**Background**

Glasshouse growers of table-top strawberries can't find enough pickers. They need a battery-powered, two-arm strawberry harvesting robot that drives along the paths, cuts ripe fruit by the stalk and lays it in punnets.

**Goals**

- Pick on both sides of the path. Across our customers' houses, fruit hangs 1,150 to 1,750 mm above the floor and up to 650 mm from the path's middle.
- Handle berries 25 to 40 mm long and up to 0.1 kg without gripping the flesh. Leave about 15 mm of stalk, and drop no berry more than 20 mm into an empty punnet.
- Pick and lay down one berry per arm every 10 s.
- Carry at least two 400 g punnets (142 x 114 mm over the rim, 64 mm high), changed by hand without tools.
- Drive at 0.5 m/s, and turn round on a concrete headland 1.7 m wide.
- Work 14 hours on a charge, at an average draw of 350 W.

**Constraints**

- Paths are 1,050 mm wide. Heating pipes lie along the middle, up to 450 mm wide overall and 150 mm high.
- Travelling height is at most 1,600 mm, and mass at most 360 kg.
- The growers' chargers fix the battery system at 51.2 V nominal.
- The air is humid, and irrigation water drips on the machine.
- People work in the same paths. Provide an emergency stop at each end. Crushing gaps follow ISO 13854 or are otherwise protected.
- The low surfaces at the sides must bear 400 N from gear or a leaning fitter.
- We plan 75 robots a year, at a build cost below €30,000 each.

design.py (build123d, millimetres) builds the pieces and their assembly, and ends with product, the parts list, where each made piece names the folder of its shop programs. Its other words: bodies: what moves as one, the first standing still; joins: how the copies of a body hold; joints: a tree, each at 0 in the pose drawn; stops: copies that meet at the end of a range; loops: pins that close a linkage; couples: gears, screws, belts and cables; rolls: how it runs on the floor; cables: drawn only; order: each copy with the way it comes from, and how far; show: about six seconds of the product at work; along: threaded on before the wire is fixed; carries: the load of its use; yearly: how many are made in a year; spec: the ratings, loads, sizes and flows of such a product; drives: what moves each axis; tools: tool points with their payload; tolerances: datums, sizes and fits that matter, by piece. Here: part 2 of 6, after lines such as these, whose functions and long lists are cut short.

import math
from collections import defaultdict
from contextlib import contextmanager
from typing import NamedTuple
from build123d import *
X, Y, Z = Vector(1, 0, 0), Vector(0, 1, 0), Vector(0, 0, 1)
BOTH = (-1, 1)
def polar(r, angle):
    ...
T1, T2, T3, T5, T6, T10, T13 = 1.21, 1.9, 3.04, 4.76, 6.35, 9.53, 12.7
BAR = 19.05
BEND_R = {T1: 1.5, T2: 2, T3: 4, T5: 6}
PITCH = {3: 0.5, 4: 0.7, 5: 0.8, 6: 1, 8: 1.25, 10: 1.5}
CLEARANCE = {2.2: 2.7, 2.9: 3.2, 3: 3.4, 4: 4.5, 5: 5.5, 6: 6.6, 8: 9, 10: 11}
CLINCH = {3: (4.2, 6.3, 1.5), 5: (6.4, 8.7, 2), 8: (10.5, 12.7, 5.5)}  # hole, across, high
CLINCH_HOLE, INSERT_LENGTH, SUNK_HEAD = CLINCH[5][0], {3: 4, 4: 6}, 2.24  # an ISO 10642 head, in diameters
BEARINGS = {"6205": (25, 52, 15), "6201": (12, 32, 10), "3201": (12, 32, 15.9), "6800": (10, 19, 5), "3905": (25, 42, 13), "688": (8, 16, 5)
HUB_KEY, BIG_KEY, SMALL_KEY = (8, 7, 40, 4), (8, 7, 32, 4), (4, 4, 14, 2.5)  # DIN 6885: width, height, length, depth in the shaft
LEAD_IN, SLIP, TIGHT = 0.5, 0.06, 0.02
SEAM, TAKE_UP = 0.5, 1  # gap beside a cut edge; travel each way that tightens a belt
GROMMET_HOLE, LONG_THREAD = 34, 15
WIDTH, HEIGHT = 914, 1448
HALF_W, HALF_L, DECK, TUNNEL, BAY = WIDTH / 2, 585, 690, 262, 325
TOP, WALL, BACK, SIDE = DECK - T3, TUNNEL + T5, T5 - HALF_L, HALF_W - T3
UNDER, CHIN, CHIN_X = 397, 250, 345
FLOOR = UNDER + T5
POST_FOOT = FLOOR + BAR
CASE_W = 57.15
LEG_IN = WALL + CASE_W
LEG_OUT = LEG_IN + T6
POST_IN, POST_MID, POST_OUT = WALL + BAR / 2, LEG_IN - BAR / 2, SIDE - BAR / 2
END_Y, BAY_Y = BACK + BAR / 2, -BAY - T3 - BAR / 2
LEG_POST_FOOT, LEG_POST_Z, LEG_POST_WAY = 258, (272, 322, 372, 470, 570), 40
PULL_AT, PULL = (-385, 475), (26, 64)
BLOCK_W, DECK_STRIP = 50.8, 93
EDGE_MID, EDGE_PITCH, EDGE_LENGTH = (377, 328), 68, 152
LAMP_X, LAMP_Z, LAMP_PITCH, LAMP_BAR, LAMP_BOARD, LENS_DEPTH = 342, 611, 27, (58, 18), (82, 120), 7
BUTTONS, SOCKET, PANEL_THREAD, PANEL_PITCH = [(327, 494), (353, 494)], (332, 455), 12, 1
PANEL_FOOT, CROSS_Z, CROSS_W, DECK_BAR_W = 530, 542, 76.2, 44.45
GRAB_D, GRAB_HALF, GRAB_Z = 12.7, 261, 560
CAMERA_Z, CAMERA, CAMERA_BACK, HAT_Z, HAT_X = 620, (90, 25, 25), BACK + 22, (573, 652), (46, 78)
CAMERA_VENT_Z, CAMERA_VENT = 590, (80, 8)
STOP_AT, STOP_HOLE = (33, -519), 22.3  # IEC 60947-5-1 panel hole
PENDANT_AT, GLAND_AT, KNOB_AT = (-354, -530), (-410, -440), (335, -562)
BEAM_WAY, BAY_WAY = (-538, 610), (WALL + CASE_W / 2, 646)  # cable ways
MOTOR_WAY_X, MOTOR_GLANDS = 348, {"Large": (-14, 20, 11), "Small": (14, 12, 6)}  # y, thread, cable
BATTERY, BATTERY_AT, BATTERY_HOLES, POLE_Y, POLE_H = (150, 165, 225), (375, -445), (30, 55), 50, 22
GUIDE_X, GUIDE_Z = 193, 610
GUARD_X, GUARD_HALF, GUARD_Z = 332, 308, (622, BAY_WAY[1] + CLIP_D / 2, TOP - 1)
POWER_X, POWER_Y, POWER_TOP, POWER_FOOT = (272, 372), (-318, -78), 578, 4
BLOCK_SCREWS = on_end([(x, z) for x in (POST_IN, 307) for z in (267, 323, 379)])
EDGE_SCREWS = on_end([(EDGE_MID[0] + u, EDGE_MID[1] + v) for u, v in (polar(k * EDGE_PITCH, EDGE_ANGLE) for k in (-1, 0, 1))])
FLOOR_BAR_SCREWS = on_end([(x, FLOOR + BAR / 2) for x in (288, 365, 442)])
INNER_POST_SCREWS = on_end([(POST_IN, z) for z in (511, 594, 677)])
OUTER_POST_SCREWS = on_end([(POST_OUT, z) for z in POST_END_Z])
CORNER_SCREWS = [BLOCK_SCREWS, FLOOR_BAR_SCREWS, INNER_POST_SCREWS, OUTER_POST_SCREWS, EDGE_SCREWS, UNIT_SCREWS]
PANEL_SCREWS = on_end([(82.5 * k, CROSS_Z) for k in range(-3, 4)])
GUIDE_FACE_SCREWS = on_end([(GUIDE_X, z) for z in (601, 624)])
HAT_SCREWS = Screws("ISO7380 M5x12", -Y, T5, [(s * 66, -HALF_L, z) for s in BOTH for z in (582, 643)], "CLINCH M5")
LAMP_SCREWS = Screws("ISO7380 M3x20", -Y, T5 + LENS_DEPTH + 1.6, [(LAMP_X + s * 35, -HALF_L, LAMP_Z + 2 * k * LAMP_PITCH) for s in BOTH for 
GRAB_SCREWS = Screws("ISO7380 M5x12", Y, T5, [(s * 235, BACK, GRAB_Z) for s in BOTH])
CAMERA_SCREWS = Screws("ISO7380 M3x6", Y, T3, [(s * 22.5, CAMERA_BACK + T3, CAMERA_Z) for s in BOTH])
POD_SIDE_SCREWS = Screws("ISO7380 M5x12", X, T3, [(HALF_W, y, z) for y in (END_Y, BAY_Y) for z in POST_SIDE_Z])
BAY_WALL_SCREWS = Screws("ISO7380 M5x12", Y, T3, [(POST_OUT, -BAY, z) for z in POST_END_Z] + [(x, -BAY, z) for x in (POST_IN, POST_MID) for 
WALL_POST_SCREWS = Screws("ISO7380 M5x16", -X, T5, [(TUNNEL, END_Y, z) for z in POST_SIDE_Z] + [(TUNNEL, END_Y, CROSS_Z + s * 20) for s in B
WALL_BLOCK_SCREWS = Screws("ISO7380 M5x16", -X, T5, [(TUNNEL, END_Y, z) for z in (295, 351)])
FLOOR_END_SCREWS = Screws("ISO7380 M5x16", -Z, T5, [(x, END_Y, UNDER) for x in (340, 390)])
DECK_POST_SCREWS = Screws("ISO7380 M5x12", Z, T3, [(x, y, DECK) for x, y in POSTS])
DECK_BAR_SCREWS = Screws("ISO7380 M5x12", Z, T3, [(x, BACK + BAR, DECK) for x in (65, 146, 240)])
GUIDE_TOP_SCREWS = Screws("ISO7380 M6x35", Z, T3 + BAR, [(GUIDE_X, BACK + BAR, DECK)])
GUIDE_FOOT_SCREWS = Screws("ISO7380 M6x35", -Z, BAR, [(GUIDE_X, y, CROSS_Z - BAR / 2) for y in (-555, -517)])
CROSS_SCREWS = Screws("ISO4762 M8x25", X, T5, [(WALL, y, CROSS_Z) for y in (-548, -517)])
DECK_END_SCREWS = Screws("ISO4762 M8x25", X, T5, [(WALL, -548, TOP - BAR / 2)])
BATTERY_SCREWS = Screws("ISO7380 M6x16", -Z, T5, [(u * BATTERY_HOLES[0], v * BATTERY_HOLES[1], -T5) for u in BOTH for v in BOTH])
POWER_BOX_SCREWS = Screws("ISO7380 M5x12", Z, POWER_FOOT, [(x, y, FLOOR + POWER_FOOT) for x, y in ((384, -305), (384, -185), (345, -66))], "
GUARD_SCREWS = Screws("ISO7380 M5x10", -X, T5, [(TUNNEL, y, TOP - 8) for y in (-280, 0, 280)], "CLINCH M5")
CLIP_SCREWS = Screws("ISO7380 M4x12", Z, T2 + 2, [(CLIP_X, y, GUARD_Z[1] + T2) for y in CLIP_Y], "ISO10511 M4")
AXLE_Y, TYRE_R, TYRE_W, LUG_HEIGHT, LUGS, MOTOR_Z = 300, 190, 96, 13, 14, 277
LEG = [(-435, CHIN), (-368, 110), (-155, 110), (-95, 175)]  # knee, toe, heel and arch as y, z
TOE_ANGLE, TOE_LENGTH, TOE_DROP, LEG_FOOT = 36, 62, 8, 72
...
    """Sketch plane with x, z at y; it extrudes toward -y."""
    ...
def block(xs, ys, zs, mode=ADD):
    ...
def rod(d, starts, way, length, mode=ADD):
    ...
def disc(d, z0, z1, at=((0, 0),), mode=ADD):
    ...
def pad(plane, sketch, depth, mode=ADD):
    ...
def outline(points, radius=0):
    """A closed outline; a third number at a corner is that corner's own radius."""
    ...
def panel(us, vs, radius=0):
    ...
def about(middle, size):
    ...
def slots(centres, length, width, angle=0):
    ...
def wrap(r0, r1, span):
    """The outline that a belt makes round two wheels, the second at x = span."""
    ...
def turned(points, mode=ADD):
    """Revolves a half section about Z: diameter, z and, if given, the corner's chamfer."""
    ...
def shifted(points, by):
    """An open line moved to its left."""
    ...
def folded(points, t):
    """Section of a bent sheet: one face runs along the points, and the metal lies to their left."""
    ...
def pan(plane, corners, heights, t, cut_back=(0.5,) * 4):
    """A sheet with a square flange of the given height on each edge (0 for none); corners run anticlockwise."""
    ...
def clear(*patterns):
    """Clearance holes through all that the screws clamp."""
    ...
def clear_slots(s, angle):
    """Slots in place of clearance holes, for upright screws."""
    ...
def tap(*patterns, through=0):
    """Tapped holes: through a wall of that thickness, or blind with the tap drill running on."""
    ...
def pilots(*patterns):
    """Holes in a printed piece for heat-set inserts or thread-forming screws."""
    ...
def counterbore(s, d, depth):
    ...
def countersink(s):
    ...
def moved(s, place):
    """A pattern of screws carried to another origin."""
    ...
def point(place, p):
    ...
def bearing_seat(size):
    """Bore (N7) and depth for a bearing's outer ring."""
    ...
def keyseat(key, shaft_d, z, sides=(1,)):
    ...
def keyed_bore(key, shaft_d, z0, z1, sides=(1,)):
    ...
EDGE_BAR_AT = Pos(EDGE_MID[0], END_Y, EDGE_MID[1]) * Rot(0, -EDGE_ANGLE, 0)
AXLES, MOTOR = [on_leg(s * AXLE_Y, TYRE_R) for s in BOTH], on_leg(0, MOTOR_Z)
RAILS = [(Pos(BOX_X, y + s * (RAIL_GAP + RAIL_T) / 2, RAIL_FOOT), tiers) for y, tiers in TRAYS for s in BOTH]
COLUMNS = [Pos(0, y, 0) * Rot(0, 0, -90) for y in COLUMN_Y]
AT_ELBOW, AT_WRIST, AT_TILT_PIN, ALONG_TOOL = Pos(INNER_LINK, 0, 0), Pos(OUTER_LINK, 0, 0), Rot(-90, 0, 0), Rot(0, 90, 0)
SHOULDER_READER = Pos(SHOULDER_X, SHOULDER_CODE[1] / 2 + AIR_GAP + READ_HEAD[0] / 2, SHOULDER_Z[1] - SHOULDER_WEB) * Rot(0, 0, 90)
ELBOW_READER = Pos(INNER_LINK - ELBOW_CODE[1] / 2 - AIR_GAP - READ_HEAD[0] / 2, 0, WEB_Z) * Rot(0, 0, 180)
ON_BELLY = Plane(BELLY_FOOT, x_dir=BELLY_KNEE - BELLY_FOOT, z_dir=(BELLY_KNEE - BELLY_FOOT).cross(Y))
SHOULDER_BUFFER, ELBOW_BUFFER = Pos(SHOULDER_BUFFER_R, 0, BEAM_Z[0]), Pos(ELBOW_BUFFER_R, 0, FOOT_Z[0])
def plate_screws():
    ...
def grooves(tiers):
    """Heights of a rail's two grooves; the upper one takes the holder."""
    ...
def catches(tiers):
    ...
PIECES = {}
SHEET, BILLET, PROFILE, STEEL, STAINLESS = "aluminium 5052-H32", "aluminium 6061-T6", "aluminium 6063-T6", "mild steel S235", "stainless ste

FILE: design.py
BLACK, GREY, DYED, BRIGHT = "#1c1c20 paint", "#6b6c70 paint", "#26262a plastic", "aluminium"


def made(material, finish):
    """Lists make_some_piece() as the made piece "Some piece"."""
    def listed(make):
        folder = make.__name__.removeprefix("make_")
        PIECES[folder.replace("_", " ").capitalize()] = {"folder": folder, "material": material, "finish": finish}
        return make
    return listed


def bought(what, finish, grams, threads=(), **more):
    def listed(make):
        name = make.__name__.removeprefix("make_").replace("_", " ").capitalize()
        PIECES[name] = {"bought": what, "finish": finish, "grams": grams, **({"threads": list(threads)} if threads else {}), **more}
        return make
    return listed


def thread(d, pitch, start, end, male=False):
    return {"male": male, "d": d, "pitch": pitch, "from": tuple(start), "to": tuple(end)}


def threads_for(*patterns):
    """The tapped holes of a bought unit."""
    return [thread(s.d, PITCH[s.d], a, b) for s in patterns for a, b in zip(s.sunk(s.grip), s.sunk(s.length + 1.5 * PITCH[s.d]))]


# ================================================================ chassis
def corner_blank():
    pad(end_plane(BACK), outline([(TUNNEL, CHIN, 3), (CHIN_X, CHIN, 6), (HALF_W, UNDER, 6), (HALF_W, TOP), (TUNNEL, TOP)]), T5)
    clear(*CORNER_SCREWS)


def lamp_bars(play=0):
    return slots([(LAMP_X, LAMP_Z + (k - 1.5) * LAMP_PITCH) for k in range(4)], LAMP_BAR[0] - play, LAMP_BAR[1] - play)


@made(SHEET, BLACK)
def make_corner_plate():
    with BuildPart() as p:
        corner_blank()
    return p.part


@made(SHEET, BLACK)
def make_lamp_corner_plate():
    with BuildPart() as p:
        corner_blank()
        pad(end_plane(BACK), lamp_bars(), T5, CUT)
        clear(LAMP_SCREWS)
        rod(PANEL_THREAD, [(x, BACK, z) for x, z in (*BUTTONS, SOCKET)], -Y, T5, CUT)  # M12 x 1
    return p.part


@made("PETG", "#dfe8e4 plastic")
def make_status_lens():
    with BuildPart() as p:
        pad(end_plane(BACK + LENS_DEPTH), panel(about(LAMP_X, LAMP_BOARD[0]), about(LAMP_Z, LAMP_BOARD[1]), 4), LENS_DEPTH)
        pad(end_plane(BACK), lamp_bars(0.6), T5 + 1)
        pad(end_plane(BACK + LENS_DEPTH), panel(about(LAMP_X, 60), about(LAMP_Z, 108), 3), LENS_DEPTH - 2, CUT)  # room for the LEDs
        clear(LAMP_SCREWS)
    return p.part


@made(SHEET, BLACK)
def make_end_panel():
    with BuildPart() as p:
        block((SEAM - TUNNEL, TUNNEL - SEAM), (-HALF_L, BACK), (PANEL_FOOT, TOP))
        pad(end_plane(BACK), slots([(0, CAMERA_Z)], CAMERA[0] + 1, CAMERA[2] + 1), T5, CUT)
        pad(end_plane(BACK), slots([(0, CAMERA_VENT_Z)], *CAMERA_VENT), T5, CUT)
        clear(PANEL_SCREWS, *GUIDE_FACE_SCREWS.at_sides(), HAT_SCREWS, GRAB_SCREWS)
    return p.part


@made(STAINLESS, "stainless steel")
def make_bright_bar():
    with BuildPart() as p:
        rod(GRAB_D, [(-GRAB_HALF, -HALF_L - GRAB_D / 2, GRAB_Z)], X, 2 * GRAB_HALF)
        tap(GRAB_SCREWS, through=GRAB_D)
    return p.part


@made(SHEET, BLACK)
def make_camera_bracket():
    crown, brim = HAT_X
    with BuildPart() as p:
        hat = [(-brim, BACK), (-crown, BACK), (-crown, CAMERA_BACK), (crown, CAMERA_BACK), (crown, BACK), (brim, BACK)]
        pad(level(HAT_Z[0]), folded(hat, T3), HAT_Z[1] - HAT_Z[0])
        rod(CLINCH_HOLE, HAT_SCREWS.sunk(T5), Y, T3, CUT)
        clear(CAMERA_SCREWS)
    return p.part


def deck_blank():
    strip = DECK_STRIP - HALF_L
    half = [(HALF_W, -HALF_L, 2), (HALF_W, -BAY, 2), (TUNNEL, -BAY, 2), (TUNNEL, strip, 15)]
    pad(level(TOP), outline(half + [(-x, y, r) for x, y, r in half[::-1]]), T3)
    disc(STOP_HOLE, TOP, DECK, [STOP_AT], CUT)
    clear(*DECK_POST_SCREWS.at_sides(), *DECK_BAR_SCREWS.at_sides(), *GUIDE_TOP_SCREWS.at_sides())


@made(SHEET, BLACK)
def make_front_deck():
    with BuildPart() as p:
        deck_blank()
        disc(PANEL_THREAD + 0.3, TOP, DECK, [GLAND_AT, KNOB_AT], CUT)
    return p.part


@made(SHEET, BLACK)
def make_rear_deck():
    with BuildPart() as p:
        deck_blank()
    return p.part


def pull_outline(more=0):
    return panel(*(about(middle, size + 2 * more) for middle, size in zip(PULL_AT, PULL)), 4 + more)


@made(SHEET, BLACK)
def make_pod_side():
    with BuildPart() as p:
        block((SIDE, HALF_W), (BACK + SEAM, -BAY - T3 - SEAM), (FLOOR + SEAM, TOP - SEAM))
        pad(side_plane(SIDE), pull_outline(), T3, CUT)
        clear(POD_SIDE_SCREWS)
    return p.part


@made(SHEET, BLACK)
def make_bay_wall():
    with BuildPart() as p:
        block((WALL + SEAM, HALF_W), (-BAY - T3, -BAY), (FLOOR + SEAM, TOP - SEAM))
        rod(GROMMET_HOLE, [(BAY_WAY[0], -BAY, BAY_WAY[1])], -Y, T3, CUT)
        clear(BAY_WALL_SCREWS)
    return p.part


def battery_places():
    return [Pos(BATTERY_AT[0], -s * BATTERY_AT[1], FLOOR) for s in BOTH]


@made(SHEET, BLACK)
def make_pod_floor():
    with BuildPart() as p:
        block((WALL, HALF_W), (BACK, -BACK), (UNDER, FLOOR))
        for s in BOTH:
            block((WALL, LEG_IN + SEAM), about(s * BAY_Y, BAR + 2 * SEAM), (UNDER, FLOOR), CUT)  # the leg posts pass here
        for y, size, _ in MOTOR_GLANDS.values():
            disc(size + 0.3, UNDER, FLOOR, [(MOTOR_WAY_X, y)], CUT)
        rod(CLINCH_HOLE, POWER_BOX_SCREWS.sunk(POWER_FOOT), -Z, T5, CUT)  # they drain the left bay
        clear(LEDGER_SCREWS, SKIRT_SCREWS, *FLOOR_END_SCREWS.at_ends(), *(moved(BATTERY_SCREWS, at) for at in battery_places()))
    return p.part


def both_ends(half):
    """An outline in y, z from its front half."""
    return half + [(-y, *rest) for y, *rest in half[::-1]]


@made(SHEET, GREY)
def make_inner_plate():
    (toe, sole), (heel, _) = LEG[1:3]
    out, down = polar(TOE_LENGTH, TOE_ANGLE)
    with BuildPart() as p:
        pad(side_plane(TUNNEL), outline(both_ends([(BACK, TOP), (BACK, CHIN), (*LEG[0], 6), *LEG[1:3], (*LEG[3], 10)])), T5)
        for y in (heel, -toe):  # the toes slope outward under the chain case
            pad(end_plane(y), folded([(TUNNEL, sole), (TUNNEL, sole - TOE_DROP), (TUNNEL + out, sole - TOE_DROP - down)], T5), heel - toe)
        rod(GROMMET_HOLE, [(TUNNEL, s * BEAM_WAY[0], BEAM_WAY[1]) for s in BOTH], X, T5, CUT)
        pad(side_plane(TUNNEL), slots(both_ends([OIL_SLOT_AT]), *OIL_SLOT, 90), T5, CUT)  # the chains are oiled through these
        rod(SIGHT_HOLE, [(TUNNEL, *SIGHT_AT)], X, T5, CUT)
        rod(CLEARANCE[8], [(TUNNEL, *at) for at in CHAIN_HOLES], X, T5, CUT)
        rod(AXLE_HOLE, [(TUNNEL, s * AXLE_Y, TYRE_R) for s in BOTH], X, T5, CUT)
        for screws in (WALL_POST_SCREWS, POST_IN_SCREWS, WALL_BLOCK_SCREWS, CROSS_SCREWS, DECK_END_SCREWS):
            clear(*screws.at_ends())
        clear(CASE_IN_SCREWS, GUARD_SCREWS)
    return p.part


@made(STEEL, BLACK)
def make_leg_plate():
    (knee, toe, heel, arch), (low, high), width = LEG, CHAIN_IDLER_SLOT, CLEARANCE[STUD_BOLT.d]
    with BuildPart() as p:
        pad(side_plane(LEG_IN), outline(both_ends([(knee[0], UNDER, 2), knee, (toe[0] + 18, LEG_FOOT), (heel[0] - 35, LEG_FOOT), arch]), 10), T6)
        rod(CARRIER_PILOT + 0.2, [at.position for at in AXLES], -X, T6, CUT)
        rod(GEARMOTOR_PILOT + 0.2, [MOTOR.position], -X, T6, CUT)
        pad(side_plane(LEG_IN), slots(both_ends([(CHAIN_IDLER[0], (low + high) / 2)]), high - low + width, width, 90), T6, CUT)
        clear(CASE_OUT_SCREWS, *POST_OUT_SCREWS.at_ends(), moved(GEARMOTOR_SCREWS, MOTOR))
        tap(*(moved(CARRIER_SCREWS, at) for at in AXLES), through=T6)
    return p.part


@made(STEEL, BLACK)
def make_case_rim():
    with BuildPart() as p:
        run = shifted([(LEG[0][0], UNDER - 1), *LEG, (-0.5, LEG[3][1])], 6)  # a land is left for the weld
        pad(side_plane(WALL + SEAM), folded(run, T3), CASE_W - SEAM)
    return p.part


@made(BILLET, BRIGHT)
def make_ledger():
    with BuildPart() as p:
        block((WALL, LEG_IN), (-LEDGER_HALF, LEDGER_HALF), (UNDER - BAR, UNDER))
        tap(CASE_IN_SCREWS, CASE_OUT_SCREWS)
        tap(LEDGER_SCREWS, through=BAR)
    return p.part


@made(BILLET, BLACK)
def make_case_spacer():
    with BuildPart() as p:
        rod(BAR, [(0, 0, 0)], X, CASE_W)
        tap(CASE_IN_SCREWS._replace(points=[(-T5, 0, 0)]), CASE_OUT_SCREWS._replace(points=[(CASE_W + T6, 0, 0)]))
    return p.part


@made(BILLET, BRIGHT)
def make_leg_post():  # carries the leg's side load up through the floor to the bay wall and the deck
    with BuildPart() as p:
        block((WALL, LEG_IN), about(BAY_Y, BAR), (LEG_POST_FOOT, TOP))
        rod(LEG_POST_WAY, [(BAY_WAY[0], BAY_Y - BAR / 2, BAY_WAY[1])], Y, BAR, CUT)
        tap(POST_IN_SCREWS, POST_OUT_SCREWS, DECK_POST_SCREWS)
        tap(BAY_WALL_SCREWS, through=BAR)
    return p.part


@made(SHEET, BLACK)
def make_cable_guard():  # roofs the harness along the bay
    hem, roof, top = GUARD_Z
    with BuildPart() as p:
        pad(end_plane(GUARD_HALF), folded([(WALL, top), (WALL, roof), (GUARD_X, roof), (GUARD_X, hem)], T2), 2 * GUARD_HALF)
        rod(CLINCH_HOLE, GUARD_SCREWS.sunk(T5), X, T2, CUT)
        clear(CLIP_SCREWS)
    return p.part


@made(SHEET, BLACK)
def make_skirt():
    low, high = SKIRT_HALF
    depth = SKIRT_X - LEG_OUT - 1
    with BuildPart() as p:
        face = Plane((SKIRT_X, 0, 0), x_dir=-Y, z_dir=-X)
        pan(face, [(-low, SKIRT_FOOT), (low, SKIRT_FOOT), (high, UNDER), (-high, UNDER)], [depth, depth, SKIRT_LIP, depth], T2, (0.5, 0.5, 42, 0.5))  # the lip keeps clear of the punch
        rod(CLINCH_HOLE, SKIRT_SCREWS.sunk(T5), -Z, T2, CUT)
    return p.part


@made(BILLET, BRIGHT)
def make_post():
    home = Pos(-POST_OUT, -END_Y, 0)
    with BuildPart() as p:
        block(about(0, BAR), about(0, BAR), (POST_FOOT, TOP))
        tap(moved(OUTER_POST_SCREWS, home), moved(POD_SIDE_SCREWS, home), through=BAR)
        tap(moved(DECK_POST_SCREWS, home))
    return p.part


@made(BILLET, BRIGHT)
def make_inner_post():
    home = Pos(-POST_IN, -END_Y, 0)
    with BuildPart() as p:
        block(about(0, BAR), about(0, BAR), (POST_FOOT, TOP))
        tap(moved(INNER_POST_SCREWS, home), moved(WALL_POST_SCREWS, home), through=BAR)
    return p.part


@made(BILLET, BRIGHT)
def make_floor_bar():
    with BuildPart() as p:
        block((WALL, SIDE), about(END_Y, BAR), (FLOOR, POST_FOOT))
        tap(FLOOR_BAR_SCREWS, FLOOR_END_SCREWS, through=BAR)
    return p.part


@made(BILLET, BLACK)
def make_leg_block():
    with BuildPart() as p:
        block((WALL, WALL + BLOCK_W), about(END_Y, BAR), (CHIN + 2, UNDER))
        tap(BLOCK_SCREWS, through=BAR)
        tap(WALL_BLOCK_SCREWS)
    return p.part


@made(BILLET, BLACK)
def make_edge_bar():
    with BuildPart() as p:
        Box(EDGE_LENGTH, BAR, BAR)
        tap(moved(EDGE_SCREWS, EDGE_BAR_AT.inverse()), through=BAR)
    return p.part


@made(BILLET, BLACK)
def make_cross_member():
    with BuildPart() as p:
        block((-TUNNEL, TUNNEL), (BACK, BACK + CROSS_W), about(CROSS_Z, BAR))
        tap(PANEL_SCREWS, *CROSS_SCREWS.at_sides())
        clear(*GUIDE_FOOT_SCREWS.at_sides())
    return p.part


@made(BILLET, BRIGHT)
def make_deck_bar():
    with BuildPart() as p:
        block((-TUNNEL, TUNNEL), (BACK, BACK + DECK_BAR_W), (TOP - BAR, TOP))
        tap(*DECK_END_SCREWS.at_sides())
        tap(*DECK_BAR_SCREWS.at_sides(), through=BAR)
        clear(*GUIDE_TOP_SCREWS.at_sides())
    return p.part


@made(BILLET, BLACK)
def make_guide_bracket():
    with BuildPart() as p:
        block(about(GUIDE_X, T13), (BACK, JACK_Y - YOKE[1] / 2), (CROSS_Z + BAR / 2, TOP - BAR))
        rod(GROMMET_HOLE, [(GUIDE_X - T13 / 2, *BEAM_WAY)], X, T13, CUT)
        tap(GUIDE_FACE_SCREWS, GUIDE_TOP_SCREWS, GUIDE_FOOT_SCREWS, YOKE_SCREWS)
    return p.part


# ================================================================ axles
@made(BILLET, BRIGHT)
def make_bearing_carrier():
    seat, width = bearing_seat("6205")
    inner, outer = AXLE_BEARING_Z
    with BuildPart() as p:
        turned([(seat, inner, LEAD_IN), (CARRIER_PILOT, inner, 1), (CARRIER_PILOT, 0), (CARRIER_FLANGE, 0, LEAD_IN), (CARRIER_FLANGE, CARRIER_T, LEAD_IN),
                (CARRIER_BARREL, CARRIER_T), (CARRIER_BARREL, CARRIER_END, 1), (seat, CARRIER_END, LEAD_IN), (seat, outer), (CARRIER_LAND, outer),
                (CARRIER_LAND, inner + width), (seat, inner + width)])
        clear(CARRIER_SCREWS)
    return p.part


@made("alloy steel 42CrMo4", "zinc steel")
def make_stub_axle():
    inner, outer = SPROCKET_Z[0] + 1, HUB_Z[2] - 1
    with BuildPart() as p:
        turned([(0, inner), (AXLE_D, inner, 1), (AXLE_D, COLLAR_Z[0]), (COLLAR_D, COLLAR_Z[0], 1), (COLLAR_D, COLLAR_Z[1], LEAD_IN),
                (HUB_SEAT - HUB_PLAY, COLLAR_Z[1]), (HUB_SEAT - HUB_PLAY, outer, 1), (0, outer)])
        keyseat(BIG_KEY, AXLE_D, AXLE_KEYS[0], BOTH)
        keyseat(HUB_KEY, HUB_SEAT, AXLE_KEYS[1], BOTH)
        tap(HUB_BOLT, SPROCKET_BOLT)
    return p.part


@made("steel C45", "zinc steel")
def make_wheel_hub():
    back, face, nose = HUB_Z
    with BuildPart() as p:
        turned([(HUB_SEAT, back, LEAD_IN), (HUB_D, back, 1), (HUB_D, face, 1), (HUB_PILOT, face), (HUB_PILOT, nose, 1), (HUB_SEAT, nose, LEAD_IN)])
        keyed_bore(HUB_KEY, HUB_SEAT, back, nose, BOTH)
        tap(WHEEL_BOLTS, through=face - back)
    return p.part


def sleeve(shaft_d, outside, length):
    turned([(shaft_d + 0.4, 0, 0.3), (outside, 0, 0.3), (outside, length, 0.3), (shaft_d + 0.4, length, 0.3)])


@made("free-cutting steel 11SMnPb30", "zinc steel")
def make_bearing_sleeve():
    with BuildPart() as p:
        sleeve(AXLE_D, SLEEVE_D - 0.75, AXLE_BEARING_Z[1] - AXLE_BEARING_Z[0] - BEARINGS["6205"][2])
    return p.part


@made(STEEL, "zinc steel")
def make_end_washer():
    with BuildPart() as p:
        disc(WASHER_D, 0, T5)
        Hole(CLEARANCE[HUB_BOLT.d] / 2)
    return p.part


@made("alloy steel 42CrMo4", "zinc steel")
def make_idler_stud():  # slid down its slot and bolted tight from outside, it takes up the chain's wear
    tip, shoulder = STUD_Z[0] + SEAM, STUD_Z[1]
    with BuildPart() as p:
        turned([(0, tip), (IDLER_BORE - SLIP, tip, LEAD_IN), (IDLER_BORE - SLIP, shoulder), (STUD_NECK, shoulder), (STUD_NECK, shoulder + 2),
                (STUD_BASE, shoulder + 2, LEAD_IN), (STUD_BASE, -T6, LEAD_IN), (0, -T6)])
        tap(STUD_BOLT, STUD_END_SCREW)
    return p.part


@made("free-cutting steel 11SMnPb30", "zinc steel")
def make_idler_sleeve():  # behind the idler for the inner chain, ahead of it for the outer one
    with BuildPart() as p:
        sleeve(IDLER_BORE, STUD_NECK, CHAIN_PLANES[1] - CHAIN_PLANES[0])
    return p.part


# ================================================================ housing
@made(SHEET, BLACK)
def make_housing_end():
    with BuildPart() as p:
        block((-BOX_X, BOX_X), (-BOX_Y, -IN_Y), (BELLY, LID - SEAM))
        pad(end_plane(-IN_Y), slots([(s * GUIDE_X, sum(SLOT_Z) / 2) for s in BOTH], SLOT_Z[1] - SLOT_Z[0], SLOT_W, 90), T3, CUT)
        clear(LOW_SCREWS, HIGH_SCREWS)
    return p.part


def side_blank(hand):
    block((IN_X, BOX_X), (SEAM - IN_Y, IN_Y - SEAM), (BELLY, LID - SEAM))
    clear(BAR_END_SCREWS, SILL_SCREWS, TOP_RAIL_SCREWS, BRACE_SCREWS.mirrored(1, hand), *(moved(RAIL_SCREWS, at) for at, _ in RAILS))

@made(SHEET, BLACK)
def make_open_side():
    with BuildPart() as p:
        side_blank(1)
        pad(side_plane(IN_X), panel((-WINDOW[0], WINDOW[0]), WINDOW[1:], WINDOW_R), T3, CUT)
        rod(PANEL_THREAD + 0.3, [(IN_X, y, LOOP_Z) for y in LOOP_Y], X, T3, CUT)
        clear(WINDOW_EDGE_SCREWS)
    return p.part


def hatch_outline(more=0):
    return panel(about(0, 2 * (HATCH_HALF + more)), (HATCH_Z[0] - more, HATCH_Z[1] + more), 8 + more)


@made(SHEET, BLACK)
def make_closed_side():
    with BuildPart() as p:
        side_blank(-1)
        pad(side_plane(IN_X), hatch_outline(SEAM), T3, CUT)
        clear(HATCH_BAR_SCREWS)
    return p.part


@made(SHEET, BLACK)
def make_service_hatch():  # lies flush in the closed side, and opens on the lifts' servos and couplings and on the jacks' nuts
    with BuildPart() as p:
        pad(side_plane(IN_X), hatch_outline(), T3)
        pad(side_plane(IN_X), slots([(y + 16 * k, 840) for y in (-220, 220) for k in range(-3, 4)], 70, 6, 90), T3, CUT)  # air inlets
        clear(HATCH_SCREWS)
    return p.part


@made(BILLET, BRIGHT)
def make_hatch_bar():  # backs the seam under the hatch, and the one over it
    with BuildPart() as p:
        block((IN_X - T10, IN_X), (-SILL_HALF, SILL_HALF), about(HATCH_Z[0], HATCH_BAR))
        tap(HATCH_SCREWS, HATCH_BAR_SCREWS, through=T10)
    return p.part


@made(SHEET, BLACK)
def make_housing_lid():
    xs, ys = LID_WINDOW
    with BuildPart() as p:
        pad(level(LID), panel((-BOX_X, BOX_X), (-BOX_Y, BOX_Y), 2), T3)
        for y in COLUMN_Y:
            pad(level(LID), panel(xs, (y + ys[0], y + ys[1]), 10), T3, CUT)
        disc(CLEARANCE[6], LID, BOX_TOP, [AERIAL_AT, *EDGE_LEADS], CUT)
        disc(LID_HOLE, LID, BOX_TOP, LID_HOLES, CUT)
        clear(*LID_SCREWS.at_sides())
    return p.part


@made(SHEET, BLACK)
def make_belly_pan():
    with BuildPart() as p:
        pad(level(BELLY), panel(about(0, 2 * IN_X - 1), about(0, 2 * IN_Y - 1), 2), T3)
        disc(9, BELLY, BELLY + T3, DRAINS, CUT)
        clear(*PAN_SCREWS.at_sides())
    return p.part


@made(BILLET, BLACK)
def make_housing_floor():
    with BuildPart() as p:
        pad(level(SILL_TOP), panel(about(0, 2 * IN_X - 1), (-BASE_HALF, BASE_HALF), 3), T6)
        disc(9, SILL_TOP, BASE, DRAINS, CUT)
        rod(CLINCH[IDLER_BOLT.d][0], IDLER_BOLT.sunk(IDLER_BOLT.grip), -Z, T6, CUT)
        clear(*BASE_SCREWS.at_sides(), *BASE_END_SCREWS.at_ends(), *(moved(COLUMN_FOOT_SCREWS, at) for at in COLUMNS))
        tap(PLATE_FOOT_SCREWS, through=T6)
    return p.part


@made(BILLET, BRIGHT)
def make_end_bar():  # the upper ones lie the other way up
    bore, width = bearing_seat("6201")
    with BuildPart() as p:
        block((-IN_X, IN_X), (-IN_Y, -SILL_HALF), about(LOW_Z, BAR))
        seat(bore, JACK_PULLEY_Z, JACK_PULLEY_Z + width, (0, JACK_Y))
        disc(bore - 6, JACK_PULLEY_Z, SILL_TOP, [(0, JACK_Y)], CUT)
        for x in (-ROD_X, ROD_X):
            seat(ROD_SEAT[0], SILL_TOP, SILL_TOP - ROD_SEAT[1], (x, JACK_Y))
        tap(LOW_SCREWS, *BAR_END_SCREWS.at_sides())
        tap(BASE_END_SCREWS, through=BAR)
        clear(ROD_FOOT_SCREWS)
    return p.part


@made(BILLET, BRIGHT)
def make_sill():
    with BuildPart() as p:
        block(about(SILL_X, BAR), (-SILL_HALF, SILL_HALF), (SILL_TOP - SILL_H, SILL_TOP))
        tap(SILL_SCREWS, through=BAR)
        tap(PAN_SCREWS, BASE_SCREWS)
    return p.part


@made(BILLET, BRIGHT)
def make_top_rail():
    with BuildPart() as p:
        block(about(SILL_X, BAR), (-SILL_HALF, SILL_HALF), (LID - SILL_H, LID))
        tap(TOP_RAIL_SCREWS, through=BAR)
        tap(LID_SCREWS)
        clear(BRACE_SCREWS)
    return p.part


@made(BILLET, BRIGHT)
def make_column_brace():
    with BuildPart() as p:
        block(about(0, 2 * (IN_X - BAR)), about(BRACE_Y[0], BAR), about(BRACE_Z, BRACE_H))
        tap(*BRACE_SCREWS.at_sides(), PLATE_TOP_SCREWS)
        clear(screws := moved(COLUMN_BRACE_SCREWS, COLUMNS[0]))
        countersink(screws)
    return p.part


@made(BILLET, BLACK)
def make_jack_yoke():
    with BuildPart() as p:
        block(about(0, YOKE[0]), about(JACK_Y, YOKE[1]), about(GUIDE_Z, YOKE[2]))
        disc(BUSH_D, *about(GUIDE_Z, YOKE[2]), [(x, JACK_Y) for x in (-ROD_X, 0, ROD_X)], CUT)
        chamfer(p.edges().filter_by(GeomType.CIRCLE), LEAD_IN)
        clear(*YOKE_SCREWS.at_sides())
        tap(JACK_NUT_SCREWS)
    return p.part


@made(STAINLESS, "stainless steel")
def make_pulley_flange():  # goes on after the jacks' belt
    with BuildPart() as p:
        disc(JACK_FLANGE, 0, T2)
        Hole((JOURNAL_D + 0.3) / 2)
    return p.part


@made(SHEET, BLACK)
def make_electronics_plate():
    top = BRACE_Z - BRACE_H / 2
    with BuildPart() as p:
        pan(side_plane(PLATE_X), [(PLATE_Y[0], BASE), (PLATE_Y[1], BASE), (PLATE_Y[1], top), (PLATE_Y[0], top)], [PLATE_LIP, 0, PLATE_LIP, 0], T3)
        rod(GROMMET_HOLE, [(PLATE_X, *at) for at in PLATE_WAYS], X, T3, CUT)
        rod(FAN - 4, [(PLATE_X, *FAN_AT)], X, T3, CUT)
        rod(4.2, BOARD_SCREWS.sunk(1.6), -X, STANDOFF, CUT)  # self-clinching standoffs
        clear(PLATE_FOOT_SCREWS, PLATE_TOP_SCREWS, FAN_SCREWS)
        rod(CLINCH_HOLE, [at for s in plate_screws() for at in s.sunk(s.grip)], -X, T3, CUT)
    return p.part


@made("ASA", DYED)
def make_board_cover():  # keeps drips and fingers off the distribution board
    (w, h, depth), ear, (lead_z, inlet_z) = BOARD_COVER, UNIT_EAR[0], (STANDOFF - T3 + z for z in (TERMINAL_Z, INLET_Z))
    with BuildPart() as p:
        pad(level(0), panel(about(0, w), about(0, h), 6), depth)
        chamfer(p.edges().group_by(Axis.Z)[-1], 1)
        for x, y, t in BOARD_COVER_SCREWS.points:
            pad(level(0), panel(about(x, ear + COVER_WALL), about(y, ear), 1), t)
        pad(level(0), panel(about(0, w - 2 * COVER_WALL), about(0, h - 2 * COVER_WALL), 4), depth - COVER_WALL, CUT)
        pad(end_plane(h / 2), slots([(s * TERMINAL_X, 0) for s in BOTH], 2 * lead_z + 8.5, 8.5, 90), h, CUT)  # each notch closes round its lead
        pad(side_plane(0), slots([(y, 0) for y in INLETS.values()], 2 * inlet_z + 6.5, 6.5, 90), w / 2, CUT)
        disc(8, 0, depth, [(u * FUSE_LAMP[0], v * FUSE_LAMP[1]) for u in BOTH for v in BOTH], CUT)  # to see the lamps
        clear(BOARD_COVER_SCREWS)
    return p.part


def tray_rail(tiers):
    """An extrusion with two grooves on each side."""
    height, depth = GROOVE
    edge, top = RAIL_T / 2, tiers * RAIL_TIER - 1
    half = [(edge, 0)]
    for low, high in (about(middle, height) for middle in grooves(tiers)):
        half += [(edge, low), (edge - depth, low), (edge - depth, high), (edge, high)]
    pad(side_plane(0), outline(both_ends(half + [(edge, top)]), 0.5), RAIL_L)
    tap(RAIL_SCREWS)
    rod(CATCH_PIN, [at - Y * edge for at in catches(tiers)], Y, RAIL_T, CUT)


@made(PROFILE, BRIGHT)
def make_tall_tray_rail():
    with BuildPart() as p:
        tray_rail(TRAYS[0][1])
    return p.part


@made(PROFILE, BRIGHT)
def make_low_tray_rail():
    with BuildPart() as p:
        tray_rail(TRAYS[1][1])
    return p.part


@made(STAINLESS, "stainless steel")
def make_tray_holder():
    with BuildPart() as p:
        pad(level(0), panel((0, RAIL_L - 6), about(0, RAIL_GAP + 2 * GROOVE[1] - 1.2), 2), T2)
        pad(end_plane(RAIL_GAP / 2 - 3), folded([(RAIL_L - 8, 0), (RAIL_L, 0), (RAIL_L, 24)], T2), RAIL_GAP - 6)  # finger lip
    return p.part


# ================================================================ column and carriage
def column_hollow():
    """The column's void: a cross that leaves a screw port in each corner."""
    mid, arm = -COLUMN / 2, PORT - 8
    deep, wide = COLUMN / 2 - COLUMN_FACE, COLUMN / 2 - COLUMN_SIDE
    half = [(deep, -arm), (deep, arm), (arm, arm), (arm, wide), (-arm, wide), (-arm, arm)]
    return outline([(mid + s * x, s * y) for s in (1, -1) for x, y in half], 1.5)


@made(PROFILE, BLACK)
def make_column():
    with BuildPart() as p:
        pad(level(BASE), panel((-COLUMN, 0), about(0, COLUMN), 4), COLUMN_TOP - BASE)
        pad(level(BASE), column_hollow(), COLUMN_TOP - BASE, CUT)
        disc(6.8, BASE, COLUMN_TOP, PORTS, CUT)
        tap(COLUMN_FOOT_SCREWS, CAP_SCREWS)
        tap(GUIDE_RAIL_SCREWS, SERVO_PLATE_SCREWS, THRUST_PLATE_SCREWS, COLUMN_BRACE_SCREWS, through=COLUMN_FACE)
        tap(DRAG_FOOT_SCREWS, through=COLUMN_SIDE)
        rod(SHEAR_PIN, SHEAR_PINS, -X, EAR + COLUMN_FACE, CUT)
    return p.part


def seat(d, mouth, floor, at=(0, 0)):
    """A bored seat with its lead-in."""
    disc(d, mouth, floor, [at], CUT)
    with Locations(Plane((*at, mouth), z_dir=Z * (floor - mouth)).location):
        Cone(d / 2 + LEAD_IN, d / 2, LEAD_IN, align=ON_BASE, mode=CUT)


@made(BILLET, BLACK)
def make_column_cap():
    bore, width = FLOATING_SEAT, BEARINGS["6800"][2]
    top, half, tip = COLUMN_TOP + CAP_T, COLUMN / 2, SCREW_AT[1] - CAP_LOBE
    with BuildPart() as p:
        shape = [(-COLUMN, -half), (-CAP_LIP, -half, 8), (-CAP_LIP, tip, CAP_LOBE), (CAP_LIP, tip, CAP_LOBE), (CAP_LIP, half), (-COLUMN, half)]
        pad(level(COLUMN_TOP), outline(shape, 4), CAP_T)
        seat(bore, top, top - DRIP_CAP - width - 2 * END_FLOAT, SCREW_AT)
        disc(bore - 2, COLUMN_TOP, top, [SCREW_AT], CUT)
        clear(CAP_SCREWS)
    return p.part


def drive_plate(z0, z1, front=LOBE):
    """A shelf beside the column, with an ear across its face."""
    near, far, half = SCREW_AT[1] + LOBE - 2, SCREW_AT[1] - LOBE, COLUMN / 2
    pad(level(z0), outline([(-LOBE, far), (front, far), (front, near), (EAR, near + 12, 8), (EAR, half - 10), (0, half - 10, 1), (0, near, 6), (-LOBE, near)], 4), z1 - z0)


@made(BILLET, BRIGHT)
def make_servo_plate():
    (low, high), (_, seal, width) = SERVO_Z, SERVO_SEAL
    with BuildPart() as p:
        drive_plate(*SERVO_Z)
        seat(SERVO_PILOT, low, low + 3.5, SCREW_AT)  # 60 mm servo flange
        seat(seal, high, high - width, SCREW_AT)  # the seal lies flush, so no water stands round the shaft
        disc(seal - 4, low, high, [SCREW_AT], CUT)
        clear(SERVO_PLATE_SCREWS)
        tap(SERVO_SCREWS, through=high - low)
    return p.part


@made(BILLET, BRIGHT)
def make_thrust_plate():
    bore, width = bearing_seat("3201")
    with BuildPart() as p:
        drive_plate(*THRUST_Z, BUFFER_LEDGE)
        seat(bore, THRUST_Z[1], THRUST_Z[1] - width, SCREW_AT)
        disc(bore - 5, *THRUST_Z, [SCREW_AT], CUT)
        clear(THRUST_PLATE_SCREWS)
        rod(SHEAR_PIN, SHEAR_PINS, -X, EAR, CUT)
        tap(RETAINER_SCREWS, BUFFER_STUD._replace(out=Z, points=LIFT_BUFFERS))
    return p.part


@made(STAINLESS, "stainless steel")
def make_bearing_retainer():
    with BuildPart() as p:
        disc(56, THRUST_Z[1], THRUST_Z[1] + T3, [SCREW_AT])
        disc(RETAINER_HOLE, THRUST_Z[1], THRUST_Z[1] + T3, [SCREW_AT], CUT)
        clear(RETAINER_SCREWS)
    return p.part


@made(BILLET, BRIGHT)
def make_nut_bracket():
    with BuildPart() as p:
        pad(level(NUT_Z[0]), panel((-NUT_HALF, CARRIAGE_X), about(SCREW_AT[1], 2 * NUT_HALF + 2), 2), NUT_Z[1] - NUT_Z[0])
        seat(BALL_NUT_D, *NUT_Z, SCREW_AT)
        tap(BALL_NUT_SCREWS, NUT_BRACKET_SCREWS)
    return p.part


@made(BILLET, BLACK)
def make_carriage():
    (right, left), nut_side, foot = SHOULDER_Y, SCREW_AT[1] - NUT_HALF - 6, CARRIAGE_FOOT
    with BuildPart() as p:
        shape = [(nut_side, foot), (30, foot), (30, 870), (left, COVER_FOOT - 3), (left, SHOULDER_Z[1], 2), (right, SHOULDER_Z[1], 2), (right, 885), (nut_side, 850)]
        pad(side_plane(CARRIAGE_X), outline(shape, 6), T10)
        rod(28, [(CARRIAGE_X, DRAG_Y, DRAG_WAY_Z)], X, T10, CUT)
        clear(RUNNER_SCREWS, NUT_BRACKET_SCREWS, SHOULDER_SCREWS, SHOULDER_COVER_SCREWS)
        countersink(SHOULDER_SCREWS)
        tap(COUPLER_SCREWS, DRAG_TOP_SCREWS, through=T10)
    return p.part


def shoulder_plan(inset=0, back=CARRIAGE_FACE):
    right, left, front = SHOULDER_Y[0] + inset, SHOULDER_Y[1] - inset, SHOULDER_X + SHOULDER_R - inset
    return outline([(back, right), (front, right, SHOULDER_R - inset), (front, left, 30 - inset), (back, left)])


def reader_seat(place, web):
    """Two reamed holes that place a read head, and the thread for its screw."""
    rod(PEG_D, [point(place, at) for at in PEGS], Z, web, CUT)
    tap(moved(READ_HEAD_SCREW, place), through=web)


@made(BILLET, BLACK)
def make_shoulder_housing():
    foot, top = SHOULDER_Z
    with BuildPart() as p:
        pad(level(foot), shoulder_plan(), top - foot)
        pad(Plane((SHOULDER_X, 0, foot), x_dir=Y, z_dir=Z), wrap(46, 27, PINION_AT[1]), top - foot - SHOULDER_WEB, CUT)  # belt room
        seat(RING[1], top, RING_Z, (SHOULDER_X, 0))
        disc(66, foot, top, [(SHOULDER_X, 0)], CUT)
        tap(RING_SCREWS, through=SHOULDER_WEB)
        tap(SHOULDER_SCREWS, SHOULDER_PLATE_SCREWS, STOP_SCREWS)
        reader_seat(SHOULDER_READER, SHOULDER_WEB)
    return p.part


@made(SHEET, BLACK)
def make_shoulder_plate():
    zs = SHOULDER_Z[0] - T5, SHOULDER_Z[0]
    with BuildPart() as p:
        pad(level(zs[0]), shoulder_plan(back=CARRIAGE_FACE + SEAM), T5)
        disc(PINION_PILOT + 0.2, *zs, [PINION_AT], CUT)
        disc(CABLE_BORE, *zs, [(SHOULDER_X, 0)], CUT)
        disc(20, *zs, [BELT_SIGHT], CUT)  # to see the belt mesh and to try its tension
        clear_slots(SHOULDER_PLATE_SCREWS, 90)
        clear(SHOULDER_MOTOR_SCREWS)
    return p.part


@made("ASA", DYED)
def make_shoulder_cover():
    height = SHOULDER_Z[0] - T5 - 0.5 - COVER_FOOT
    with BuildPart() as p:
        pad(level(COVER_FOOT), shoulder_plan(), height)
        pad(level(COVER_FOOT + SKIN), shoulder_plan(SKIN, CARRIAGE_X), height, CUT)
        for x, y, z in SHOULDER_COVER_SCREWS.sunk(T10):
            block((x, x + 12), about(y, 12), (COVER_FOOT + SKIN, z + 6))
        pilots(SHOULDER_COVER_SCREWS)
    return p.part


# ================================================================ inner link
@made(BILLET, BRIGHT)
def make_shoulder_hub():  # centres the link on the crossed roller bearing
    low, high, pilot = RING_Z + RING[2], BEAM_Z[0], RING[0] - SLIP
    with BuildPart() as p:
        turned([(CABLE_BORE, low - 6, 1), (pilot, low - 6, LEAD_IN), (pilot, low), (56, low), (56, high), (pilot, high), (pilot, high + 6, LEAD_IN), (CABLE_BORE, high + 6, 1)])
        clear(BEAM_SCREWS)
    return p.part


def beam_plan(inset=0):
    with BuildSketch() as s:
        Circle(BEAM_ROOT / 2 - inset)
        with Locations((INNER_LINK / 2, 0)):
            SlotCenterToCenter(INNER_LINK, BEAM_W - 2 * inset)
        fillet(s.vertices().filter_by_position(Axis.X, 10, BEAM_ROOT / 2), 30 + inset)
    return s.sketch


@made(BILLET, BLACK)
def make_inner_link():
    foot, top = BEAM_Z
    with BuildPart() as p:
        pad(level(foot), beam_plan(), top - foot)
        with BuildSketch(level(foot)) as room:  # for the elbow's belt
            with Locations((ELBOW_MOTOR_X, 0), (INNER_LINK, 0)):
                Circle(31.5)
            Polygon((ELBOW_MOTOR_X, -20), (INNER_LINK, -28), (INNER_LINK, 28), (ELBOW_MOTOR_X, 20), align=None)
            fillet(room.vertices().filter_by_position(Axis.X, ELBOW_MOTOR_X + 5, INNER_LINK - 5), 30)
        extrude(amount=WEB_Z - foot, mode=CUT)
        pad(level(foot), panel((70, 104), (-20, 20), 10), WEB_Z - foot, CUT)
        seat(RING[0], foot, top)
        seat(PINION_PILOT + 2 * TAKE_UP, top, WEB_Z, (ELBOW_MOTOR_X, 0))
        seat(ELBOW_D, top, WEB_Z, (INNER_LINK, 0))
        seat(22, top, WEB_Z, (BEAM_WAY_X, 0))
        reader_seat(ELBOW_READER, BEAM_WEB)
        clear(BEAM_SCREWS, STOP_BLOCK_SCREWS)
        clear_slots(ELBOW_MOTOR_SCREWS, 0)
        tap(moved(ELBOW_SCREWS, AT_ELBOW), LEAD_CLIP_SCREW, through=BEAM_WEB)
        tap(HOOD_SCREWS, TRAY_SCREWS, moved(BUFFER_STUD, SHOULDER_BUFFER))
    return p.part


def screw_wells(screws, height):
    """Hollow bosses that bring a cover's screws down to its rim."""
    rod(11, screws.sunk(screws.grip), screws.out, height)
    counterbore(screws, 7, height + SKIN)
    clear(screws)


@made("ASA", DYED)
def make_link_hood():  # ends short of the elbow, so that it lifts off the finished arm
    height = HOOD_TOP - BEAM_Z[1]

    def form(inset):
        end, top, nose = HOOD_END - inset, HOOD_TOP - inset, HOOD_NOSE - inset / 2
        with BuildPart() as solid:
            pad(level(BEAM_Z[1]), beam_plan(inset), height - inset)
            fillet(solid.edges().group_by(Axis.Z)[-1], 4 - inset)
            pad(end_plane(BEAM_ROOT), outline([(end, BEAM_Z[1]), (2 * end, BEAM_Z[1]), (2 * end, top), (end - nose, top), (end, top - nose)]), 2 * BEAM_ROOT, CUT)
        return solid.part
    outside, inside = form(0), form(SKIN)
    with BuildPart() as p:
        add(outside)
        add(inside, mode=CUT)
        screw_wells(HOOD_SCREWS, height - 2)
    return p.part


@made(BILLET, BLACK)
def make_elbow_stop():  # the outer link's buffer meets one flank or the other
    (back, toe, tip), (waist, top) = STOP_X, STOP_Z
    with BuildPart() as p:
        pad(end_plane(STOP_HALF), outline([(back, BEAM_Z[1]), (toe, BEAM_Z[1]), (toe, waist, 6), (tip, waist + 12), (tip, top), (back, top)], 1), 2 * STOP_HALF)
        tap(STOP_BLOCK_SCREWS)
    return p.part


@made("PA12", DYED)
def make_belt_cover():
    height, end = BEAM_Z[0] - TRAY_FOOT, INNER_LINK + BEAM_W / 2

    def plan(inset):
        half = BEAM_W / 2 - inset
        return outline([(TRAY_START + inset, -half, 8 - inset), (end - inset, -half, half - 0.5), (end - inset, half, half - 0.5), (TRAY_START + inset, half, 8 - inset)])
    with BuildPart() as p:
        pad(level(TRAY_FOOT), plan(0), height)
        fillet(p.edges().group_by(Axis.Z)[0], 4)
        pad(level(TRAY_FOOT + SKIN), plan(SKIN), height, CUT)
        pad(end_plane(BEAM_W / 2 - 2), outline(TRAY_STEP + shifted(TRAY_STEP, SKIN)[::-1]), BEAM_W - 4)
        pad(level(TRAY_FOOT), plan(0), height, Mode.INTERSECT)
        screw_wells(TRAY_SCREWS, height - 2)
        pad(end_plane(BEAM_W / 2), outline([*TRAY_STEP, (TRAY_START, TRAY_FOOT)]), BEAM_W, CUT)  # passes over the shoulder
    return p.part


@made(BILLET, BRIGHT)
def make_elbow_housing():
    bore, width = bearing_seat("3905")
    low, high = BEAM_Z[1], BEAM_Z[1] + ELBOW_SCREWS.grip
    with BuildPart() as p:
        turned([(bore, WEB_Z, LEAD_IN), (ELBOW_D - SLIP, WEB_Z, LEAD_IN), (ELBOW_D - SLIP, low), (ELBOW_FLANGE, low), (ELBOW_FLANGE, high), (ELBOW_D, high),
                (ELBOW_D, ELBOW_TOP, LEAD_IN), (bore, ELBOW_TOP, LEAD_IN), (bore, ELBOW_TOP - width), (bore - 3, ELBOW_TOP - width), (bore - 3, WEB_Z + width), (bore, WEB_Z + width)])
        clear(ELBOW_SCREWS)
    return p.part


@made("free-cutting steel 11SMnPb30", "zinc steel")
def make_elbow_sleeve():  # as long as the housing's land, so that the lock ring's force passes the balls by
    bore, _, width = BEARINGS["3905"]
    with BuildPart() as p:
        sleeve(bore, SHAFT_NECK + 0.5, ELBOW_TOP - WEB_Z - 2 * width)
    return p.part


@made("stainless steel 303", "stainless steel")
def make_elbow_shaft():  # hollow for the cable, M25 x 1.5 at its foot
    flange, low, high = SHAFT_FLANGE
    d = BEARINGS["3905"][0]
    with BuildPart() as p:
        turned([(SHAFT_BORE, SHAFT_FOOT, 1), (d, SHAFT_FOOT, 1), (d, ELBOW_TOP), (SHAFT_NECK, ELBOW_TOP), (SHAFT_NECK, low), (flange, low, LEAD_IN),
                (flange, high, LEAD_IN), (d - SLIP, high), (d - SLIP, SHAFT_TOP, LEAD_IN), (SHAFT_BORE, SHAFT_TOP, 1)])
        keyseat(SMALL_KEY, d, ELBOW_KEY_Z)
        tap(FOOT_SCREWS, through=high - low)
    return p.part

PIECES["Elbow shaft"]["threads"] = [thread(25, 1.5, (0, 0, SHAFT_FOOT), (0, 0, ELBOW_BELT_Z), male=True)]


# ================================================================ outer link and wrist
@made(BILLET, BRIGHT)
def make_link_foot():
    with BuildPart() as p:
        pad(level(FOOT_Z[0]), panel((-30, 46), about(0, LINK_W - 2 * T2 - 0.3), 3), FOOT_Z[1] - FOOT_Z[0])
        seat(BEARINGS["3905"][0], *FOOT_Z)
        clear(FOOT_SCREWS)
        tap(*LINK_FOOT_SCREWS.at_ends())
        for s, places in ROOT_DOWELS.items():
            rod(ROOT_DOWEL[0] - TIGHT, places, -Y * s, ROOT_DOWEL[1] + 3, CUT)
        tap(moved(BUFFER_STUD, ELBOW_BUFFER), through=FOOT_Z[1] - FOOT_Z[0])
    return p.part


def link_facet():
    """The corner of each side that leans inward: foot, knee and top, as x and z."""
    foot, knee, crown = map(Vector, LINK_BACK[:3])
    return [tuple(at)[:2] for at in (foot, knee, knee + (crown - knee).normalized() * CREASE_RUN)]


@made(SHEET, "#3a3b42 paint")
def make_link_side():
    inside, (foot, _, top) = end_plane(T2 - LINK_W / 2), link_facet()
    start, end = map(inside.from_local_coords, (foot, top))
    edge, hinge = Plane(start, x_dir=end - start, z_dir=(end - start).cross(-Y)), Axis(start + Y * BEND_R[T2], start - end)
    kinks = lambda run, r: [run[0], *((*at, r) for at in run[1:-1]), run[-1]]
    with BuildPart() as p:
        pad(inside, outline([*kinks(LINK_BELLY, BEND_R[T2]), *kinks([top, *LINK_BACK[2:]], BEND_R[T2] + T2)[::-1], foot]), T2)
        revolve(edge * panel((0, math.dist(foot, top)), (0, T2)), hinge, CREASE_ANGLE)
        extrude((inside * outline(link_facet())).rotate(hinge, CREASE_ANGLE), T2, dir=inside.z_dir.rotate(Axis((0, 0, 0), hinge.direction), CREASE_ANGLE))
        clear(LINK_FOOT_SCREWS, TENON_SCREWS)
        rod(ROOT_DOWEL[0] + TIGHT, ROOT_DOWELS[-1], Y, T2, CUT)
    return p.part


@made(SHEET, "#3a3b42 paint")
def make_left_link_side():
    right = make_link_side()
    with BuildPart() as p:
        mirror(right, Plane.XZ)
    return p.part


@made(SHEET, "#3a3b42 paint")
def make_link_back():
    (foot, knee, top), half = map(end_plane(0).from_local_coords, link_facet()), LINK_W / 2 - T2
    waist = half - (knee - foot).cross((top - foot).normalized()).length * math.tan(math.radians(CREASE_ANGLE))
    with BuildPart() as p:
        pad(end_plane(half), folded(LINK_BACK[::-1], T2), 2 * half)
        for run in (foot - knee, top - knee):  # it narrows between the sides' facets
            for s in BOTH:
                wedge = outline([(0, s * waist), (2 * T2, s * waist), (run.length, s * half), (0, s * half)])
                pad(Plane(knee, x_dir=run, z_dir=run.cross(Y)).offset(-2 * T2), wedge, 4 * T2, CUT)
    return p.part


@made(SHEET, "#3a3b42 paint")
def make_link_belly():
    screws = moved(LINK_COVER_SCREWS, ON_BELLY.location)
    with BuildPart() as p:
        pad(end_plane(LINK_W / 2 - T2), folded(LINK_BELLY, T2), LINK_W - 2 * T2)
        pad(ON_BELLY, panel(*((low + LINK_COVER_LAP, high - LINK_COVER_LAP) for low, high in LINK_COVER), 5), T2, CUT)
        rod(CLINCH[screws.d][0], screws.sunk(T1), -screws.out, T2, CUT)
    return p.part


@made(SHEET, BLACK)
def make_link_cover():  # the cables are laid in the link's root through the opening behind it
    with BuildPart() as p:
        pad(level(-T1), panel(*LINK_COVER, 2), T1)
        clear(LINK_COVER_SCREWS)
    return p.part


@made("PA12", DYED)
def make_wrist_housing():
    (foot, top), seam, under = WRIST_Z, LINK_END - OUTER_LINK, LINK_BELLY[-1][1]
    inside, tenon_screws = LINK_W - 2 * T2, moved(TENON_SCREWS, AT_WRIST.inverse()).at_ends()
    with BuildPart() as p:
        disc(WRIST_D, foot, top)
        fillet(p.edges().group_by(Axis.Z)[0], 3)
        block((seam, 0), about(0, LINK_W), (under, top))
        pad(side_plane(seam - TENON), panel(about(0, inside - 2 * SEAM), (under + T2 + SEAM, top - T2 - SEAM), 3), TENON)
        chamfer(p.faces().sort_by(Axis.X)[0].edges(), 1)
        block((seam - TENON, seam), about(0, inside - 2 * TENON_TAB), WRIST_Z, CUT)  # two tabs that give to the welded link's width
        with Locations(*(Plane(at, z_dir=s.out).location for s in tenon_screws for at in s.sunk(T2 + SEAM))):
            Cone(8, 6, SEAM, align=ON_BASE)
        disc(SWIVEL[0] + 2, foot + WRIST_FLOOR, top, mode=CUT)
        pad(side_plane(seam - TENON), panel(about(0, 40), (under + 6, top - 5), 4), TENON - seam - 10, CUT)  # cable way
        disc(SWIVEL_NOSE + 2, foot, top, mode=CUT)
        clear(SWIVEL_SCREWS)
        pilots(WRIST_CAP_SCREWS, *tenon_screws)
    return p.part


@made("PA12", DYED)
def make_wrist_cap():
    with BuildPart() as p:
        disc(WRIST_D, WRIST_Z[1], HEIGHT)
        fillet(p.edges().group_by(Axis.Z)[-1], 7)
        disc(SWIVEL[0], WRIST_Z[1], HEIGHT - 3, mode=CUT)
        clear(WRIST_CAP_SCREWS)
        pad(level(WRIST_Z[1] + WRIST_CAP_SCREWS.grip), slots([(0, s * WRIST_D / 2) for s in BOTH], 16, 7, 90), 10, CUT)
    return p.part


@made("PA12", DYED)
def make_head_yoke():
    (inside, outside), top = CHEEK, NECK + BRIDGE
    with BuildPart() as p:
        half = [(-inside, NECK, 3), (-inside, CHEEK_FOOT), (-outside, CHEEK_FOOT), (-outside, top, 9)]
        pad(side_plane(CHEEK_X[0]), outline(both_ends(half)), CHEEK_X[1] - CHEEK_X[0])
        fillet(p.edges().filter_by(Axis.Y).group_by(Axis.Z)[0], 8)
        pad(level(NECK), slots([(-6, 0)], 22, YOKE_WAY), BRIDGE, CUT)
        block((CHEEK_X[0], -6), about(0, YOKE_WAY), (NECK, NECK + 5), CUT)  # the cable leaves to the rear
        rod(10.2, [(0, inside, 0)], Y, outside - inside, CUT)
        for s in (YOKE_TOP_SCREWS, TILT_OUTPUT_SCREWS):
            rod(DOWEL_HOLE, s.points, -s.out, DOWEL_L, CUT)
            rod(DOWEL_FLANGE[0] + SEAM, s.points, -s.out, DOWEL_FLANGE[1], CUT)
        rod(2.3, moved(TILT_PIN_SCREWS, AT_TILT_PIN).points, -Y, 12, CUT)
    return p.part


@made("stainless steel 303", "stainless steel")
def make_hollow_dowel():  # keys the yoke to a drive's output, and takes its screw's pull past the nylon
    d, (flange, t) = DOWEL_SEAT - TIGHT, DOWEL_FLANGE
    with BuildPart() as p:
        turned([(DOWEL_BORE, -DOWEL_L), (d, -DOWEL_L, 0.3), (d, -t), (flange, -t), (flange, 0, 0.2), (DOWEL_BORE, 0)])
    return p.part


@made("stainless steel 303", "stainless steel")
def make_tilt_pin():
    bore, _, width = BEARINGS["688"]
    shoulder, top = HEAD / 2, CHEEK[1] + TILT_PIN_SCREWS.grip
    with BuildPart() as p:
        turned([(0, shoulder - width), (bore, shoulder - width, LEAD_IN), (bore, shoulder), (10, shoulder), (10, CHEEK[1]), (27, CHEEK[1]), (27, top, LEAD_IN), (0, top)])
        clear(TILT_PIN_SCREWS)
    return p.part


# ================================================================ head and tool
def head_face(inset=0):
    """A rounded square with a bowed lower edge."""
    half = HEAD / 2 - inset
    with BuildSketch() as s:
        with BuildLine():
            Polyline((half, HEAD_BOW / 2 - half), (half, half), (-half, half), (-half, HEAD_BOW / 2 - half))
            ThreePointArc((-half, HEAD_BOW / 2 - half), (0, -half - HEAD_BOW / 2), (half, HEAD_BOW / 2 - half))
        make_face()
        fillet(s.vertices(), HEAD_R - inset)
    return s.sketch


def funnels(places, small, large, depth):
    with Locations(*(Plane((FACE - depth, y, z), z_dir=X).location for y, z in places)):
        Cone(small / 2, large / 2, depth, align=ON_BASE, mode=CUT)
